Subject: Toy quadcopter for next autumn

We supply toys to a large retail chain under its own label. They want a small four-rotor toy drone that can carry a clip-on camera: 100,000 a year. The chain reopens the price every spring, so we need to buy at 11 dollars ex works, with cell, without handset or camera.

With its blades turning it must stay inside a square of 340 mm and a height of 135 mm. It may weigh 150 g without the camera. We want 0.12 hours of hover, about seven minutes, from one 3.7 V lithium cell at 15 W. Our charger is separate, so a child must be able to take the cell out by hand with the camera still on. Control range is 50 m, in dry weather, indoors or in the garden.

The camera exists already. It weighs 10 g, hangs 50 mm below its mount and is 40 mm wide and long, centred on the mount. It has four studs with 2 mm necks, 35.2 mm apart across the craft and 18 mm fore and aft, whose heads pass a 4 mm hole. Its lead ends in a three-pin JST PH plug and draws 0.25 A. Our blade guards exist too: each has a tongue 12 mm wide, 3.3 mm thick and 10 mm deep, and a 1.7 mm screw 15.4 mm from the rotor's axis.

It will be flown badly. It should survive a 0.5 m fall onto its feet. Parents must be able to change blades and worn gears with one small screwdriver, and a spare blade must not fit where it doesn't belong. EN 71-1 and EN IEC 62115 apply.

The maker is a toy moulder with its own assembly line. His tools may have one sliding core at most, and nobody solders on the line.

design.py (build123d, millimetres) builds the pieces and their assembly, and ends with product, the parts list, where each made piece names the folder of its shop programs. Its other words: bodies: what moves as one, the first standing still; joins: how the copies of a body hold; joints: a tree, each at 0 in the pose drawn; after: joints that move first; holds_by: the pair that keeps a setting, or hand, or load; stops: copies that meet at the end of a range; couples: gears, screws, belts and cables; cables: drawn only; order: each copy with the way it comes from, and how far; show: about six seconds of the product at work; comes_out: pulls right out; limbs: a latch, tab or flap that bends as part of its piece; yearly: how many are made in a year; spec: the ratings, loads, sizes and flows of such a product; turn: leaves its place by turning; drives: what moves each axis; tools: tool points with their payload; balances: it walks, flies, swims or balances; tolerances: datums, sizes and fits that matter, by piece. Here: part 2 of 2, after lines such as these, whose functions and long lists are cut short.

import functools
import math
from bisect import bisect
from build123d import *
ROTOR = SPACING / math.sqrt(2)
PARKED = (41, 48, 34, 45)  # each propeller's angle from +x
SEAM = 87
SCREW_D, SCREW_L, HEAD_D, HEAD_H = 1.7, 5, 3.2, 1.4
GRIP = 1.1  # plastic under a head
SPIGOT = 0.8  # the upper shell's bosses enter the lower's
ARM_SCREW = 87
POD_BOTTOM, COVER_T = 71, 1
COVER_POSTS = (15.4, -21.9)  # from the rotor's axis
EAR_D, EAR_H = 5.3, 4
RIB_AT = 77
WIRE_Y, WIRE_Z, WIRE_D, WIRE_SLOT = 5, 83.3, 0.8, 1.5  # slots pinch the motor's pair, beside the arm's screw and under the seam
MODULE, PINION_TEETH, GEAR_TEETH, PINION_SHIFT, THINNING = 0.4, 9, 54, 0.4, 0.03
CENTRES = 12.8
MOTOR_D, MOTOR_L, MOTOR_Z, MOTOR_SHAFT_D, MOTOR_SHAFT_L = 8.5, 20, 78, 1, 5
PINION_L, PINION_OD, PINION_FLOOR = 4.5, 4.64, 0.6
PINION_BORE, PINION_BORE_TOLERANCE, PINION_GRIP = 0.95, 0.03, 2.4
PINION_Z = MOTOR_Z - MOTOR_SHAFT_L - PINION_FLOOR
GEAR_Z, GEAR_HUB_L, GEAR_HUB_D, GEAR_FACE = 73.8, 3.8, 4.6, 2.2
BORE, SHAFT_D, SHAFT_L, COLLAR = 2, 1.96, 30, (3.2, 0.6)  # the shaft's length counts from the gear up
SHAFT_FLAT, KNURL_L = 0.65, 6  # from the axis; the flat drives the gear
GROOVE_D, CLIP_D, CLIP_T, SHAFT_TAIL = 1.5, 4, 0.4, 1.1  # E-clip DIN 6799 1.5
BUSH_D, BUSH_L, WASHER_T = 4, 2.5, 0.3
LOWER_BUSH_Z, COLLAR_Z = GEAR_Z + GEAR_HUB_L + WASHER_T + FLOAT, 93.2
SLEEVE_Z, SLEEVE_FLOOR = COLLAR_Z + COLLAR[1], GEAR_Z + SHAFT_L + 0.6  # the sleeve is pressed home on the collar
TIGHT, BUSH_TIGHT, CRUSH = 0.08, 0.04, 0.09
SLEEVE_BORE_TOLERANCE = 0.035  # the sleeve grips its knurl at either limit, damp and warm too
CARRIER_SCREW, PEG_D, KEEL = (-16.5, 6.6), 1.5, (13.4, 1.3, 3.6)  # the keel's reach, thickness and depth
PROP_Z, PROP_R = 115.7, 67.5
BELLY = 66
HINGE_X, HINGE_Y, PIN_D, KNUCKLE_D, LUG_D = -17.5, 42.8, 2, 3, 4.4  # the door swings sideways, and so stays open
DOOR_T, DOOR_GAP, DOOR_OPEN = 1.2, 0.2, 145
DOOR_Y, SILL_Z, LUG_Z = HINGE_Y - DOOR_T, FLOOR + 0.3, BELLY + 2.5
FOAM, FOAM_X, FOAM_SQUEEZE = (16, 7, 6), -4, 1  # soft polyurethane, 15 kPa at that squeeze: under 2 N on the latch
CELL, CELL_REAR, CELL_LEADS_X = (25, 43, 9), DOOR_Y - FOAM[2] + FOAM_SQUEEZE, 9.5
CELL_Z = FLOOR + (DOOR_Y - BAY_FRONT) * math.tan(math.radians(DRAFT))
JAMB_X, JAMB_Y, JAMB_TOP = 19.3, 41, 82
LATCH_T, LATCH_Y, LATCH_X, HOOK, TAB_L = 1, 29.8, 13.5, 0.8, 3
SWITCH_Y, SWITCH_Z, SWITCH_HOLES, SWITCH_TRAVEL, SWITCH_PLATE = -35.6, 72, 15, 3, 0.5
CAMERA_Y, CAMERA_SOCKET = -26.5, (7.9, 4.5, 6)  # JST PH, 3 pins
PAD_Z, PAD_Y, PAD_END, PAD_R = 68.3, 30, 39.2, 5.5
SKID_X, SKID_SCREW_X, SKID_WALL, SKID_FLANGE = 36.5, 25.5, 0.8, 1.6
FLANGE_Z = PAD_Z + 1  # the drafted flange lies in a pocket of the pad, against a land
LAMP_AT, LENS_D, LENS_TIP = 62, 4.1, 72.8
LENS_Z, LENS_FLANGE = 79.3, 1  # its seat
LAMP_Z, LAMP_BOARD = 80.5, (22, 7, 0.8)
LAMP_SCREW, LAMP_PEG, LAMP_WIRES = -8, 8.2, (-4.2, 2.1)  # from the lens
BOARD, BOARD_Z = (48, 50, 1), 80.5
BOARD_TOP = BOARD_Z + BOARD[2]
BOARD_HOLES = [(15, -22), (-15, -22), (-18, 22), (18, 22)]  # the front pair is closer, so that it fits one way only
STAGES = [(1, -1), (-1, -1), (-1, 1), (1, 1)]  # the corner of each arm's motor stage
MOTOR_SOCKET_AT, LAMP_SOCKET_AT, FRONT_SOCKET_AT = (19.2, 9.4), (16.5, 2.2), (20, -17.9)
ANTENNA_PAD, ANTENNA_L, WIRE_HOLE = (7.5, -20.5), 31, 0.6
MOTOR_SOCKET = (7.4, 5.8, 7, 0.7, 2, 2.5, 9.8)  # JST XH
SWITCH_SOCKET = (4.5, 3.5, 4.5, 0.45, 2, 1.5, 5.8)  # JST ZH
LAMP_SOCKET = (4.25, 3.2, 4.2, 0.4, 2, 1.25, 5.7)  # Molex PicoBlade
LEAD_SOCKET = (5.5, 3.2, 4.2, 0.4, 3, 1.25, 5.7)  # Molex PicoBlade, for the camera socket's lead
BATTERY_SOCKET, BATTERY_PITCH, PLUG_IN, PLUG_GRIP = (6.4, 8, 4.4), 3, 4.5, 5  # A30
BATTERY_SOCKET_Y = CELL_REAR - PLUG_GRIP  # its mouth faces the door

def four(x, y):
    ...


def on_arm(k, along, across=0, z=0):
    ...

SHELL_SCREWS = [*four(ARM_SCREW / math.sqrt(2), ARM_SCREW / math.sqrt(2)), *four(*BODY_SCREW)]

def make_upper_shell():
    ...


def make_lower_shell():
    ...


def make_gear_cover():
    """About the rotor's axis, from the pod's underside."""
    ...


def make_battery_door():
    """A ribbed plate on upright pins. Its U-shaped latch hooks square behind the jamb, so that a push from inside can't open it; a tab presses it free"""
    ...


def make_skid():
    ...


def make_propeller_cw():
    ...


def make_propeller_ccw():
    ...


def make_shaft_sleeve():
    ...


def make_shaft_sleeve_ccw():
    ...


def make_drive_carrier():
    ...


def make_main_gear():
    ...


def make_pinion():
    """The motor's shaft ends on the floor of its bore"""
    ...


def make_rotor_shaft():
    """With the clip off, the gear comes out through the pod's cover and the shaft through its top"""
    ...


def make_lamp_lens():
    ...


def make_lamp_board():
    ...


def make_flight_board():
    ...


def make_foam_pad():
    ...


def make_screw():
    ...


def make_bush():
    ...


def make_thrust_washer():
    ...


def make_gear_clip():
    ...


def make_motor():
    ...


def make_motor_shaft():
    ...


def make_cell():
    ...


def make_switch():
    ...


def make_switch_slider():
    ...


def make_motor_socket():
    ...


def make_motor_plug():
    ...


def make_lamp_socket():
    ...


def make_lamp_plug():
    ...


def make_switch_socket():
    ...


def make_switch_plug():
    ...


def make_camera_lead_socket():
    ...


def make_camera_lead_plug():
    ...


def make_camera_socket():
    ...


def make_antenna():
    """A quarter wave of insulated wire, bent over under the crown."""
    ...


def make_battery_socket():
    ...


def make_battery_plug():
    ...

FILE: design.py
# ---------------------------------------------------------------- Assembly

UP, DOWN = [0, 0, 1], [0, 0, -1]
FLIP = Rot(180, 0, 0)
CW, CCW, FRONT, REAR, ALL = (0, 2), (1, 3), (0, 1), (2, 3), range(4)


def rotor_place(k, z):
    return Location(on_arm(k, ROTOR, 0, z).position, (0, 0, PARKED[k]))


def socket_place(at, k):
    """On the flight board at an arm's corner, with pin 1 outward."""
    a, b = STAGES[k]
    return Location((a * at[0], b * at[1], BOARD_TOP), (0, 0, 180 * (a > 0)))


CAMERA_LEAD_PLACE, SWITCH_PLACE = (socket_place((FRONT_SOCKET_AT[0], -FRONT_SOCKET_AT[1]), k) for k in FRONT)
BATTERY_PLACE = Pos(0, BATTERY_SOCKET_Y, BOARD_TOP)


if __name__ == "__main__":
    screw, cover, skid, carrier, bush, washer = make_screw(), make_gear_cover(), make_skid(), make_drive_carrier(), make_bush(), make_thrust_washer()
    shaft, gear, sleeve, pinion, motor, motor_shaft = make_rotor_shaft(), make_main_gear(), make_shaft_sleeve(), make_pinion(), make_motor(), make_motor_shaft()
    clockwise, anticlockwise, lens, lamp, socket, plug = make_propeller_cw(), make_propeller_ccw(), make_lamp_lens(), make_lamp_board(), make_motor_socket(), make_motor_plug()
    sleeve_ccw, clip, lamp_socket, lamp_plug = make_shaft_sleeve_ccw(), make_gear_clip(), make_lamp_socket(), make_lamp_plug()
    assembly = Compound(children=[
        Location() * make_lower_shell(),  # Lower shell-1
        Location() * make_upper_shell(),  # Upper shell-1
        *[on_arm(k, ROTOR, 0, POD_BOTTOM) * cover for k in ALL],  # Gear cover
        Location() * make_battery_door(),  # Battery door-1
        *[Rot(0, 0, turn) * skid for turn in (0, 180)],  # Skid
        *[rotor_place(k, PROP_Z) * clockwise for k in CW],  # Propeller CW
        *[rotor_place(k, PROP_Z) * anticlockwise for k in CCW],  # Propeller CCW
        *[rotor_place(k, PROP_Z) * sleeve for k in CW],  # Shaft sleeve
        *[rotor_place(k, PROP_Z) * sleeve_ccw for k in CCW],  # Shaft sleeve CCW
        *[on_arm(k, ROTOR, 0, GEAR_Z) * Rot(0, 0, 180 / GEAR_TEETH) * shaft for k in ALL],  # Rotor shaft
        *[on_arm(k, ROTOR, 0, GEAR_Z) * Rot(0, 0, 180 / GEAR_TEETH) * gear for k in ALL],  # Main gear
        *[on_arm(k, ROTOR, 0, GEAR_Z - CLIP_T) * clip for k in ALL],  # Gear clip
        *[on_arm(k, ROTOR, 0, GEAR_Z + GEAR_HUB_L) * washer for k in ALL],  # Thrust washer
        *[on_arm(k, ROTOR, 0, z) * bush for z in (LOWER_BUSH_Z, COLLAR_Z - BUSH_L) for k in ALL],  # Bush
        *[on_arm(k, ROTOR, 0, SEAM) * carrier for k in ALL],  # Drive carrier
        *[on_arm(k, ROTOR - CENTRES, 0, MOTOR_Z) * motor for k in ALL],  # Motor
        *[on_arm(k, ROTOR - CENTRES, 0, MOTOR_Z) * motor_shaft for k in ALL],  # Motor shaft
        *[on_arm(k, ROTOR - CENTRES, 0, PINION_Z) * pinion for k in ALL],  # Pinion
        *[on_arm(k, LAMP_AT, 0, LENS_Z) * lens for k in ALL],  # Lamp lens
        *[on_arm(k, LAMP_AT, 0, LAMP_Z + LAMP_BOARD[2]) * FLIP * lamp for k in FRONT],  # Front lamp board
        *[on_arm(k, LAMP_AT, 0, LAMP_Z + LAMP_BOARD[2]) * FLIP * lamp for k in REAR],  # Rear lamp board
        Pos(0, 0, BOARD_Z) * make_flight_board(),  # Flight board-1
        *[socket_place(MOTOR_SOCKET_AT, k) * socket for k in ALL],  # Motor socket
        *[socket_place(MOTOR_SOCKET_AT, k) * plug for k in ALL],  # Motor plug
        *[socket_place(LAMP_SOCKET_AT, k) * lamp_socket for k in ALL],  # Lamp socket
        *[socket_place(LAMP_SOCKET_AT, k) * lamp_plug for k in ALL],  # Lamp plug
        SWITCH_PLACE * make_switch_socket(),  # Switch socket-1
        SWITCH_PLACE * make_switch_plug(),  # Switch plug-1
        CAMERA_LEAD_PLACE * make_camera_lead_socket(),  # Camera lead socket-1
        CAMERA_LEAD_PLACE * make_camera_lead_plug(),  # Camera lead plug-1
        BATTERY_PLACE * make_battery_socket(),  # Battery socket-1
        BATTERY_PLACE * make_battery_plug(),  # Battery plug-1
        Pos(0, CAMERA_Y, BELLY + CAMERA_SOCKET[2]) * FLIP * make_camera_socket(),  # Camera socket-1
        Pos(*ANTENNA_PAD, BOARD_TOP) * make_antenna(),  # Antenna-1
        Pos(0, CELL_REAR, CELL_Z) * make_cell(),  # Battery-1
        Location((FOAM_X, DOOR_Y, CELL_Z + CELL[2] / 2), (90, 0, 0)) * make_foam_pad(),  # Foam pad-1
        Pos(0, SWITCH_Y, SWITCH_Z) * make_switch(),  # Power switch-1
        Pos(-SWITCH_TRAVEL / 2, SWITCH_Y, SWITCH_Z) * make_switch_slider(),  # Power switch slider-1
        *[Pos(x, y, SEAM - SPIGOT - GRIP) * FLIP * screw for x, y in SHELL_SCREWS],  # Shell screw
        *[on_arm(k, ROTOR + x, 0, POD_BOTTOM + EAR_H - GRIP) * FLIP * screw for k in ALL for x in COVER_POSTS],  # Cover screw
        *[on_arm(k, ROTOR + CARRIER_SCREW[0], y * CARRIER_SCREW[1], SEAM + GRIP) * screw for k in ALL for y in (1, -1)],  # Carrier screw
        *[rotor_place(k, PROP_Z + GRIP) * screw for k in ALL],  # Propeller screw
        *[Pos(x, y, FLANGE_Z - SKID_FLANGE) * FLIP * screw for x, y in four(SKID_SCREW_X, PAD_Y)],  # Skid screw
        *[on_arm(k, LAMP_AT + LAMP_SCREW, 0, LAMP_Z + LAMP_BOARD[2]) * screw for k in ALL],  # Lamp screw
        *[Pos(x, y, BOARD_TOP) * screw for x, y in BOARD_HOLES],  # Board screw
        *[Pos(x * SWITCH_HOLES / 2, SWITCH_Y, SWITCH_Z + SWITCH_PLATE) * screw for x in (1, -1)],  # Switch screw
    ])


def spot(place, x=0, y=0, z=0):
    return [round(v, 3) for v in (place * Pos(x, y, z)).position]


def lead(d, colour, start, end, *points, ways=None, body="frame"):
    """A wire through the points, which leaves and arrives in the given directions; ways sets the direction at other points, by their number."""
    smooth = [spot(Pos(((Vector(c) - Vector(b)).normalized() + (Vector(b) - Vector(a)).normalized()).normalized())) for a, b, c in zip(points, points[1:], points[2:])]
    return {"d": d, "finish": f"{colour} plastic", "through": [[body, list(p), (ways or {}).get(k, way)] for k, (p, way) in enumerate(zip(points, [start, *smooth, end]))]}


def contact(place, socket, pin):
    """Where a wire leaves a plug; pin is 1 for the outermost, -1 for the innermost."""
    pins, pitch, mated = socket[4:]
    return Pos((place * Pos(-pin * (pins - 1) * pitch / 2, 0, mated)).position)


def motor_lead(k, pin):
    """From the plug through the slots of both ribs, up the carrier's fork into the cap and down onto the can."""
    arm, (a, b), plug_top = on_arm(k, 0), STAGES[k], contact(socket_place(MOTOR_SOCKET_AT, k), MOTOR_SOCKET, pin)
    off, along = (pin if k in CW else -pin) * WIRE_D / 2, spot(arm, 1)
    gap, top, bend = ROTOR - CENTRES - MOTOR_D / 2 - 1, MOTOR_Z + MOTOR_L, 2.5
    way = [(44, 1 + 1.5 * off, 93), (RIB_AT, WIRE_Y + off, WIRE_Z), (ARM_SCREW, WIRE_Y + off, WIRE_Z), (94.5, 0.6 + 1.2 * off, 85.4), (gap - 0.7, off, 90.5), (gap, off, top), (gap + bend, 1.5 * off, top + bend), (gap + 2 * bend, 2 * off, top)]
    # Red and blue mark a motor that turns clockwise as seen on its shaft; standing pinion down, it drives a clockwise rotor. Red and white are plus.
    colours = ("blue", "red") if k in CW else ("black", "white")
    return lead(WIRE_D, colours[pin > 0], UP, DOWN, spot(plug_top), spot(plug_top, a * 2, b * 5, 5.5), *(spot(arm, *p) for p in way), ways={3: along, 4: along, 6: UP, 7: UP})


def lamp_lead(k, pin):
    """The red wire passes under the black one at the plug and lies over it at the arm, where each goes to its own pad."""
    arm, (a, b), plug_top = on_arm(k, 0), STAGES[k], contact(socket_place(LAMP_SOCKET_AT, k), LAMP_SOCKET, pin)
    return lead(0.6, "red" if pin > 0 else "black", UP, DOWN, spot(plug_top), spot(plug_top, a * 4.5, b * 0.4, 4 - pin / 2), [a * (25.5 + pin / 2), b * 11, 89.5], spot(arm, 40, -1, 86 + pin / 2),
                spot(arm, LAMP_AT + LAMP_WIRES[0] - 4, pin * LAMP_WIRES[1], 85.2), spot(arm, LAMP_AT + LAMP_WIRES[0], pin * LAMP_WIRES[1], LAMP_Z + LAMP_BOARD[2]))


def switch_lead(pin):
    """To the middle tag and the one toward +x: the switch is off as drawn, and on at the end of its travel."""
    plug_top, tag = contact(SWITCH_PLACE, SWITCH_SOCKET, pin), 1.5 - 1.5 * pin
    return lead(0.7, "red", UP, DOWN, spot(plug_top), spot(plug_top, 9, -7 - pin, 6), [tag, SWITCH_Y, SWITCH_Z + 7.7])


def camera_lead(pin):
    plug_top, x = contact(CAMERA_LEAD_PLACE, LEAD_SOCKET, pin), 2 * pin
    return lead(0.7, ("yellow", "black", "red")[pin], UP, DOWN, spot(plug_top), spot(plug_top, -10, -5 - pin, 7), [x, CAMERA_Y, BOARD_TOP], [x, CAMERA_Y, BELLY + CAMERA_SOCKET[2]], ways={2: DOWN})


def cell_lead(pin):
    """From the cell's corner, beside the pad, up and round into the plug."""
    start, end = Vector(CELL_LEADS_X + pin * 0.85, CELL_REAR, CELL_Z + 2.5), (BATTERY_PLACE * Pos(pin * BATTERY_PITCH / 2, PLUG_GRIP, BATTERY_SOCKET[2] / 2)).position
    up, out, bend = (end - start).normalized(), Vector(0, 1, 0), 4.2
    points = [spot(Pos(p)) for p in (start, start + (out + up) * bend, end + (out - up) * bend, end)]
    return lead(1.3, "black" if pin > 0 else "red", [0, 1, 0], [0, -1, 0], *points, ways={k: spot(Pos(up)) for k in (1, 2)}, body="cell")


def copies(name, numbers):
    return [f"{name}-{k + 1}" for k in numbers]


def drive_steps(k):
    n = k + 1
    return [{"group": f"motor {n}", "steps": [{"put": [f"Motor-{n}", f"Motor shaft-{n}"]}, {"put": [f"Pinion-{n}"], "from": DOWN, "travel": 8}]},
            {"group": f"spindle {n}", "steps": [{"put": [f"Rotor shaft-{n}"]}, {"put": [SLEEVES[k]], "from": UP, "travel": 15}]},
            {"group": f"drive {n}", "steps": [{"put": [f"Drive carrier-{n}"]}, {"put": [f"Bush-{n}"], "from": DOWN, "travel": 8}, {"put": [f"Bush-{n + 4}"], "from": UP, "travel": 8},
                                              {"put": [f"@spindle {n}"], "from": UP, "travel": 25}, {"put": [f"Thrust washer-{n}"], "from": DOWN, "travel": 8}, {"put": [f"Main gear-{n}"], "from": DOWN, "travel": 8},
                                              {"put": [f"Gear clip-{n}"], "from": spot(on_arm(k, -1)), "travel": 5}, {"put": [f"@motor {n}"], "from": UP, "travel": 25}]},
            {"put": [f"@drive {n}"], "from": UP, "travel": 25}]


def moulded(folder, material, finish):
    return {"folder": folder, "material": material, "finish": finish}


def connector(name, grams):
    return {"bought": name, "material": "PA6", "finish": "white plastic", "grams": grams}


RED = "#e01b22 plastic"
CORNERS = ("front left", "front right", "rear right", "rear left")
PROPELLERS = ("Propeller CW-1", "Propeller CCW-1", "Propeller CW-2", "Propeller CCW-2")
SLEEVES = ("Shaft sleeve-1", "Shaft sleeve CCW-1", "Shaft sleeve-2", "Shaft sleeve CCW-2")
PLUGGED = [(f"{name} plug-{k + 1}", f"{name} socket-{k + 1}") for name, count in (("Motor", 4), ("Lamp", 4), ("Switch", 1), ("Camera lead", 1)) for k in range(count)]
SCREWS = {"Shell screw": 8, "Cover screw": 8, "Carrier screw": 8, "Propeller screw": 4, "Skid screw": 4, "Lamp screw": 4, "Board screw": 4, "Switch screw": 2}
MOTOR = "coreless brushed DC motor 8520, 8.5 x 20 mm, 3.7 V 1.7 A, 1 mm shaft"
SWITCH = "slide switch SS12F15, 0.5 A"
RATIO = GEAR_TEETH / PINION_TEETH
FULL_SPEED = 5900 * 6  # degrees a second
LATCH_FREE = 6.5  # degrees of the latch's outer leg

product = {
    "name": "Toy quadcopter drone",
    "yearly": 100000,
    "pieces": {
        "Lower shell": moulded("lower_shell", "ABS", RED),
        "Upper shell": moulded("upper_shell", "ABS", RED),
        "Gear cover": moulded("gear_cover", "ABS", RED),
        "Battery door": moulded("battery_door", "ABS", RED),
        "Skid": moulded("skid", "PA6", RED),
        "Propeller CW": moulded("propeller_cw", "PP", RED),
        "Propeller CCW": moulded("propeller_ccw", "PP", RED),
        "Shaft sleeve": moulded("shaft_sleeve", "PA6", RED),
        "Shaft sleeve CCW": moulded("shaft_sleeve_ccw", "PA6", RED),
        "Main gear": moulded("main_gear", "PA6", "white plastic"),
        "Pinion": moulded("pinion", "acetal (POM)", "white plastic"),
        "Drive carrier": moulded("drive_carrier", "PA6-GF30", "black plastic"),
        "Lamp lens": moulded("lamp_lens", "PC", "clear"),
        "Rotor shaft": {"folder": "rotor_shaft", "material": "stainless steel 420", "finish": "stainless steel"},
        "Flight board": {"folder": "flight_board", "material": "FR4", "finish": "green plastic"},
        "Front lamp board": {"folder": "front_lamp_board", "material": "FR4", "finish": "green plastic"},
        "Rear lamp board": {"folder": "rear_lamp_board", "material": "FR4", "finish": "green plastic"},
        "Foam pad": {"folder": "foam_pad", "material": "foam", "finish": "black foam"},
        "Bush": {"bought": "oiled sintered bronze bush 2 x 4 x 2.5", "material": "sintered bronze", "finish": "bronze", "grams": 0.16},
        "Thrust washer": {"bought": "NYLON M2"},
        "Gear clip": {"bought": f"DIN6799 {GROOVE_D}"},
        "Motor": {"bought": MOTOR, "material": "steel", "finish": "zinc steel", "grams": 4.8},  # two have their brushes set for each way of turning
        "Motor shaft": {"bought": MOTOR, "material": "steel", "finish": "steel", "grams": 0.14},
        "Battery": {"bought": "lithium polymer battery 3.7 V 0.6 Ah 25C, 43 x 25 x 9, with protection board and thermistor", "finish": "silver plastic", "grams": 15.5},  # the thermistor acts on the cell's own board
        "Battery socket": connector("A30 board socket, angled, 2 pins, 15 A", 0.35),
        "Battery plug": connector("A30 plug, 2 pins, 15 A", 0.3),
        "Motor socket": connector("JST B2B-XH-A socket, 2 pins, 3 A", 0.25),
        "Motor plug": connector("JST XHP-2 plug, 2 pins, 3 A", 0.2),
        "Lamp socket": connector("Molex PicoBlade 53047-0210 socket, 2 pins, 1 A", 0.05),
        "Lamp plug": connector("Molex PicoBlade 51021-0200 plug, 2 pins, 1 A", 0.04),
        "Switch socket": connector("JST B2B-ZR socket, 2 pins, 1 A", 0.07),
        "Switch plug": connector("JST ZHR-2 plug, 2 pins, 1 A", 0.05),
        "Camera lead socket": connector("Molex PicoBlade 53047-0310 socket, 3 pins, 1 A", 0.07),
        "Camera lead plug": connector("Molex PicoBlade 51021-0300 plug, 3 pins, 1 A", 0.05),
        "Camera socket": connector("JST PH camera socket on a lead, 3 pins, 2 A", 0.18),
        "Antenna": {"bought": "2.4 GHz wire antenna, 31 mm", "material": "copper", "finish": "white plastic", "grams": 0.07},
        "Power switch": {"bought": SWITCH, "finish": "zinc steel", "grams": 0.7},
        "Power switch slider": {"bought": SWITCH, "material": "acetal (POM)", "finish": "black plastic", "grams": 0.1},
        **{name: {"bought": f"TAPPING {SCREW_D}x{SCREW_L}"} for name in SCREWS},
    },
    "bodies": {
        "frame": ["Lower shell-1"],
        **{f"{c} rotor": [PROPELLERS[k], SLEEVES[k], *(f"{name}-{k + 1}" for name in ("Rotor shaft", "Main gear", "Gear clip", "Thrust washer", "Propeller screw"))] for k, c in enumerate(CORNERS)},
        **{f"{c} motor": [f"Motor shaft-{k + 1}", f"Pinion-{k + 1}"] for k, c in enumerate(CORNERS)},
        "door": ["Battery door-1", "Foam pad-1"],
        "cell": ["Battery-1", "Battery plug-1"],
        "slider": ["Power switch slider-1"],
    },
    "joins": [
        # The sleeve sits on a knurl, the motor on three ribs; each bush is shut in between its shoulder and the washer or collar.
        *([SLEEVES[k], f"Rotor shaft-{k + 1}", "press"] for k in ALL),
        *([f"{a}-{k + 1}", f"{b}-{k + 1}", "press"] for k in ALL for a, b in (("Pinion", "Motor shaft"), ("Motor", "Drive carrier"))),
        *([f"Bush-{k + 1}", f"Drive carrier-{k % 4 + 1}", "press"] for k in range(8)),
        *([f"Gear clip-{k + 1}", f"Rotor shaft-{k + 1}", "snap"] for k in ALL),
        *([plug, socket, "press"] for plug, socket in PLUGGED),
        *([socket, "Flight board-1", "solder"] for socket in (*(socket for _, socket in PLUGGED), "Battery socket-1", "Antenna-1")),
        ["Foam pad-1", "Battery door-1", "glue"],
        ["Camera socket-1", "Lower shell-1", "glue"],
    ],
    "joints": [
        *({"name": f"{c} rotor", "type": "hinge", "on": "frame", "moves": f"{c} rotor", "at": spot(on_arm(k, ROTOR, 0, SEAM)), "axis": DOWN if k in CW else UP} for k, c in enumerate(CORNERS)),
        *({"name": f"{c} motor", "type": "hinge", "on": "frame", "moves": f"{c} motor", "at": spot(on_arm(k, ROTOR - CENTRES, 0, SEAM)), "axis": DOWN if k in CW else UP} for k, c in enumerate(CORNERS)),
        {"name": "door", "type": "hinge", "on": "frame", "moves": "door", "at": [HINGE_X, HINGE_Y, LUG_Z], "axis": UP, "range": [0, DOOR_OPEN], "holds_by": ["Battery door-1", "Lower shell-1"], "after": {"latch": LATCH_FREE}},
        {"name": "cell", "type": "slide", "on": "frame", "moves": "cell", "at": [0, CELL_REAR, CELL_Z], "axis": [0, 1, 0], "range": [0, 55], "comes_out": True,
         "holds_by": ["Battery plug-1", "Battery socket-1"], "after": {"latch": LATCH_FREE, "door": DOOR_OPEN}},  # cell and plug go straight in and out through the open door
        {"name": "switch", "type": "slide", "on": "frame", "moves": "slider", "at": [0, SWITCH_Y, SWITCH_Z], "axis": [1, 0, 0], "range": [0, SWITCH_TRAVEL], "holds_by": ["Power switch slider-1", "Power switch-1"]},
    ],
    "limbs": [{"name": "latch", "of": "Battery door-1", "box": [[LATCH_X + 2 * LATCH_T, LATCH_Y + LATCH_T + 0.1, BELLY], [JAMB_X + HOOK + 0.5, HINGE_Y + TAB_L + 0.5, SEAM]],
               "at": [LATCH_X + 2.5 * LATCH_T, LATCH_Y + LATCH_T / 2, (BELLY + SEAM) / 2], "axis": UP, "range": [0, LATCH_FREE]}],
    "stops": [{"joint": "door", "at": 0, "between": ["Battery door-1", "Lower shell-1"]}, {"joint": "door", "at": DOOR_OPEN, "between": ["Battery door-1", "Lower shell-1"]},
              {"joint": "cell", "at": 0, "between": ["Battery-1", "Lower shell-1"]},
              *({"joint": "switch", "at": at, "between": ["Power switch slider-1", "Power switch-1"]} for at in (0, SWITCH_TRAVEL))],
    "couples": [{"follows": f"{c} motor", "drive": f"{c} rotor", "ratio": -RATIO, "between": [f"Pinion-{k + 1}", f"Main gear-{k + 1}"]} for k, c in enumerate(CORNERS)],
    # The motor gives 0.78 mN m an ampere over 0.15 A of idle current, and the gears pass 90%.
    # Rated: 1.35 A, at which a propeller turns about 5,200 rpm and lifts 44 gf. Full speed: 1.7 A from a fresh cell. Peak: 3 A, the board's limit.
    "drives": [{"joint": f"{c} rotor", "by": [f"Motor-{k + 1}", f"Motor shaft-{k + 1}"], "rated": 0.005, "peak": 0.012, "speed": FULL_SPEED} for k, c in enumerate(CORNERS)],
    "tools": [{"on": "Lower shell-1", "at": [0, 0, BELLY], "payload_kg": 0.01}],  # a camera that clips into the belly's keyholes
    "balances": True,
    # Rails: VBAT, 3.7 V from the cell through 22 AWG leads, the A30 plug and a 15 A fuse; 4 A in hover, 7 A at full speed, 12.4 A with all four motors at their peak.
    #   VSW, 3.7 V 0.4 A from the A30 plug through the 0.75 A resettable fuse F2 and the slide switch, on a JST ZH plug and a 28 AWG pair. +3V0, 60 mA from the regulator on VSW.
    # Motors: from VBAT on JST XH plugs (3 A) and 26 AWG pairs, switched low by Q1 to Q4 (5 A), each with a flyback diode and a 20 milliohm shunt.
    #   The controller reads each shunt in every pulse (27 counts an ampere) and holds the motor to 3 A; if one stays over 2.2 A for half a second, a rotor is blocked, and it stops all four.
    # Lamps: 12 mA each from VSW on PicoBlade plugs and 30 AWG pairs, switched low by Q5. Gyroscope, barometer and radio are on the board.
    # Camera: 0.25 A from VSW through the 0.5 A resettable fuse F3, with a shutter line from the controller, on a PicoBlade plug and three 28 AWG wires.
    # Stop: with the slide switch off, only the motor stages have VBAT, and the gates' pull-downs hold them off. The handset carries the stop button.
    # Motors, lamp boards, switch and camera socket come to the shell with lead and plug on them: nothing is soldered there.
    "cables": [
        *(make(k, pin) for make in (motor_lead, lamp_lead) for k in ALL for pin in (1, -1)),
        *(make(pin) for make in (switch_lead, cell_lead) for pin in (1, -1)),
        *(camera_lead(pin) for pin in (1, 0, -1)),
    ],
    "order": [
        {"put": ["Lower shell-1"]},
        {"put": copies("Lamp lens", ALL), "from": UP, "travel": 20},
        {"put": [*copies("Front lamp board", range(2)), *copies("Rear lamp board", range(2))], "from": UP, "travel": 15},
        {"put": copies("Lamp screw", ALL), "from": UP, "travel": 15},
        {"put": ["Power switch-1", "Power switch slider-1"], "from": UP, "travel": 25},
        {"put": copies("Switch screw", range(2)), "from": UP, "travel": 25},
        {"put": ["Camera socket-1"], "from": DOWN, "travel": 10},
        *(step for k in ALL for step in drive_steps(k)),
        {"put": copies("Carrier screw", range(8)), "from": UP, "travel": 20},
        {"group": "board", "steps": [{"put": ["Flight board-1"]}, {"put": [*(socket for _, socket in PLUGGED), "Battery socket-1", "Antenna-1"], "from": UP, "travel": 8}]},
        {"put": ["@board"], "from": UP, "travel": 15},
        {"put": copies("Board screw", ALL), "from": UP, "travel": 15},
        {"put": [plug for plug, _ in PLUGGED], "from": UP, "travel": 12},
        {"put": ["Battery-1", "Battery plug-1"], "from": [0, 1, 0], "travel": 55},  # the same straight way as through the open door of the finished craft
        {"group": "door", "steps": [{"put": ["Battery door-1"]}, {"put": ["Foam pad-1"], "from": [0, -1, 0], "travel": 25}]},
        {"put": ["@door"], "turn": {"at": [HINGE_X, HINGE_Y, LUG_Z], "axis": UP, "angle": 90}, "from": UP, "travel": 25},
        {"put": ["Upper shell-1"], "from": UP, "travel": 35},
        {"put": copies("Shell screw", range(8)), "from": DOWN, "travel": 30},
        {"put": copies("Gear cover", ALL), "from": DOWN, "travel": 10},
        {"put": copies("Cover screw", range(8)), "from": DOWN, "travel": 12},
        {"put": copies("Skid", range(2)), "from": DOWN, "travel": 12},
        {"put": copies("Skid screw", ALL), "from": DOWN, "travel": 12},
        {"put": list(PROPELLERS), "from": UP, "travel": 20},
        {"put": copies("Propeller screw", ALL), "from": UP, "travel": 10},
    ],
    "show": [
        {"move": {"switch": SWITCH_TRAVEL}, "seconds": 0.4},
        {"light": True, "seconds": 0.4},
        {"move": {f"{c} rotor": 720 for c in CORNERS}, "seconds": 1.8},
        {"move": {f"{c} rotor": 4320 for c in CORNERS}, "seconds": 3.4, "steady": True},
    ],
    "tolerances": {"Pinion": {"features": [{"at": [PINION_BORE / 2, 0, PINION_FLOOR + PINION_GRIP / 2], "size": [-PINION_BORE_TOLERANCE, PINION_BORE_TOLERANCE]}]},
                   **{name: {"features": [{"at": [(SHAFT_D - TIGHT) / 2, 0, SLEEVE_FLOOR - PROP_Z - KNURL_L / 2], "size": [-SLEEVE_BORE_TOLERANCE, SLEEVE_BORE_TOLERANCE]}]}
                      for name in ("Shaft sleeve", "Shaft sleeve CCW")}},
    "spec": {"grams": 120, "size": [None, None, 119], "volts": 3.7, "watts": 15, "run_hours": 0.12, "use": "toy"},
}
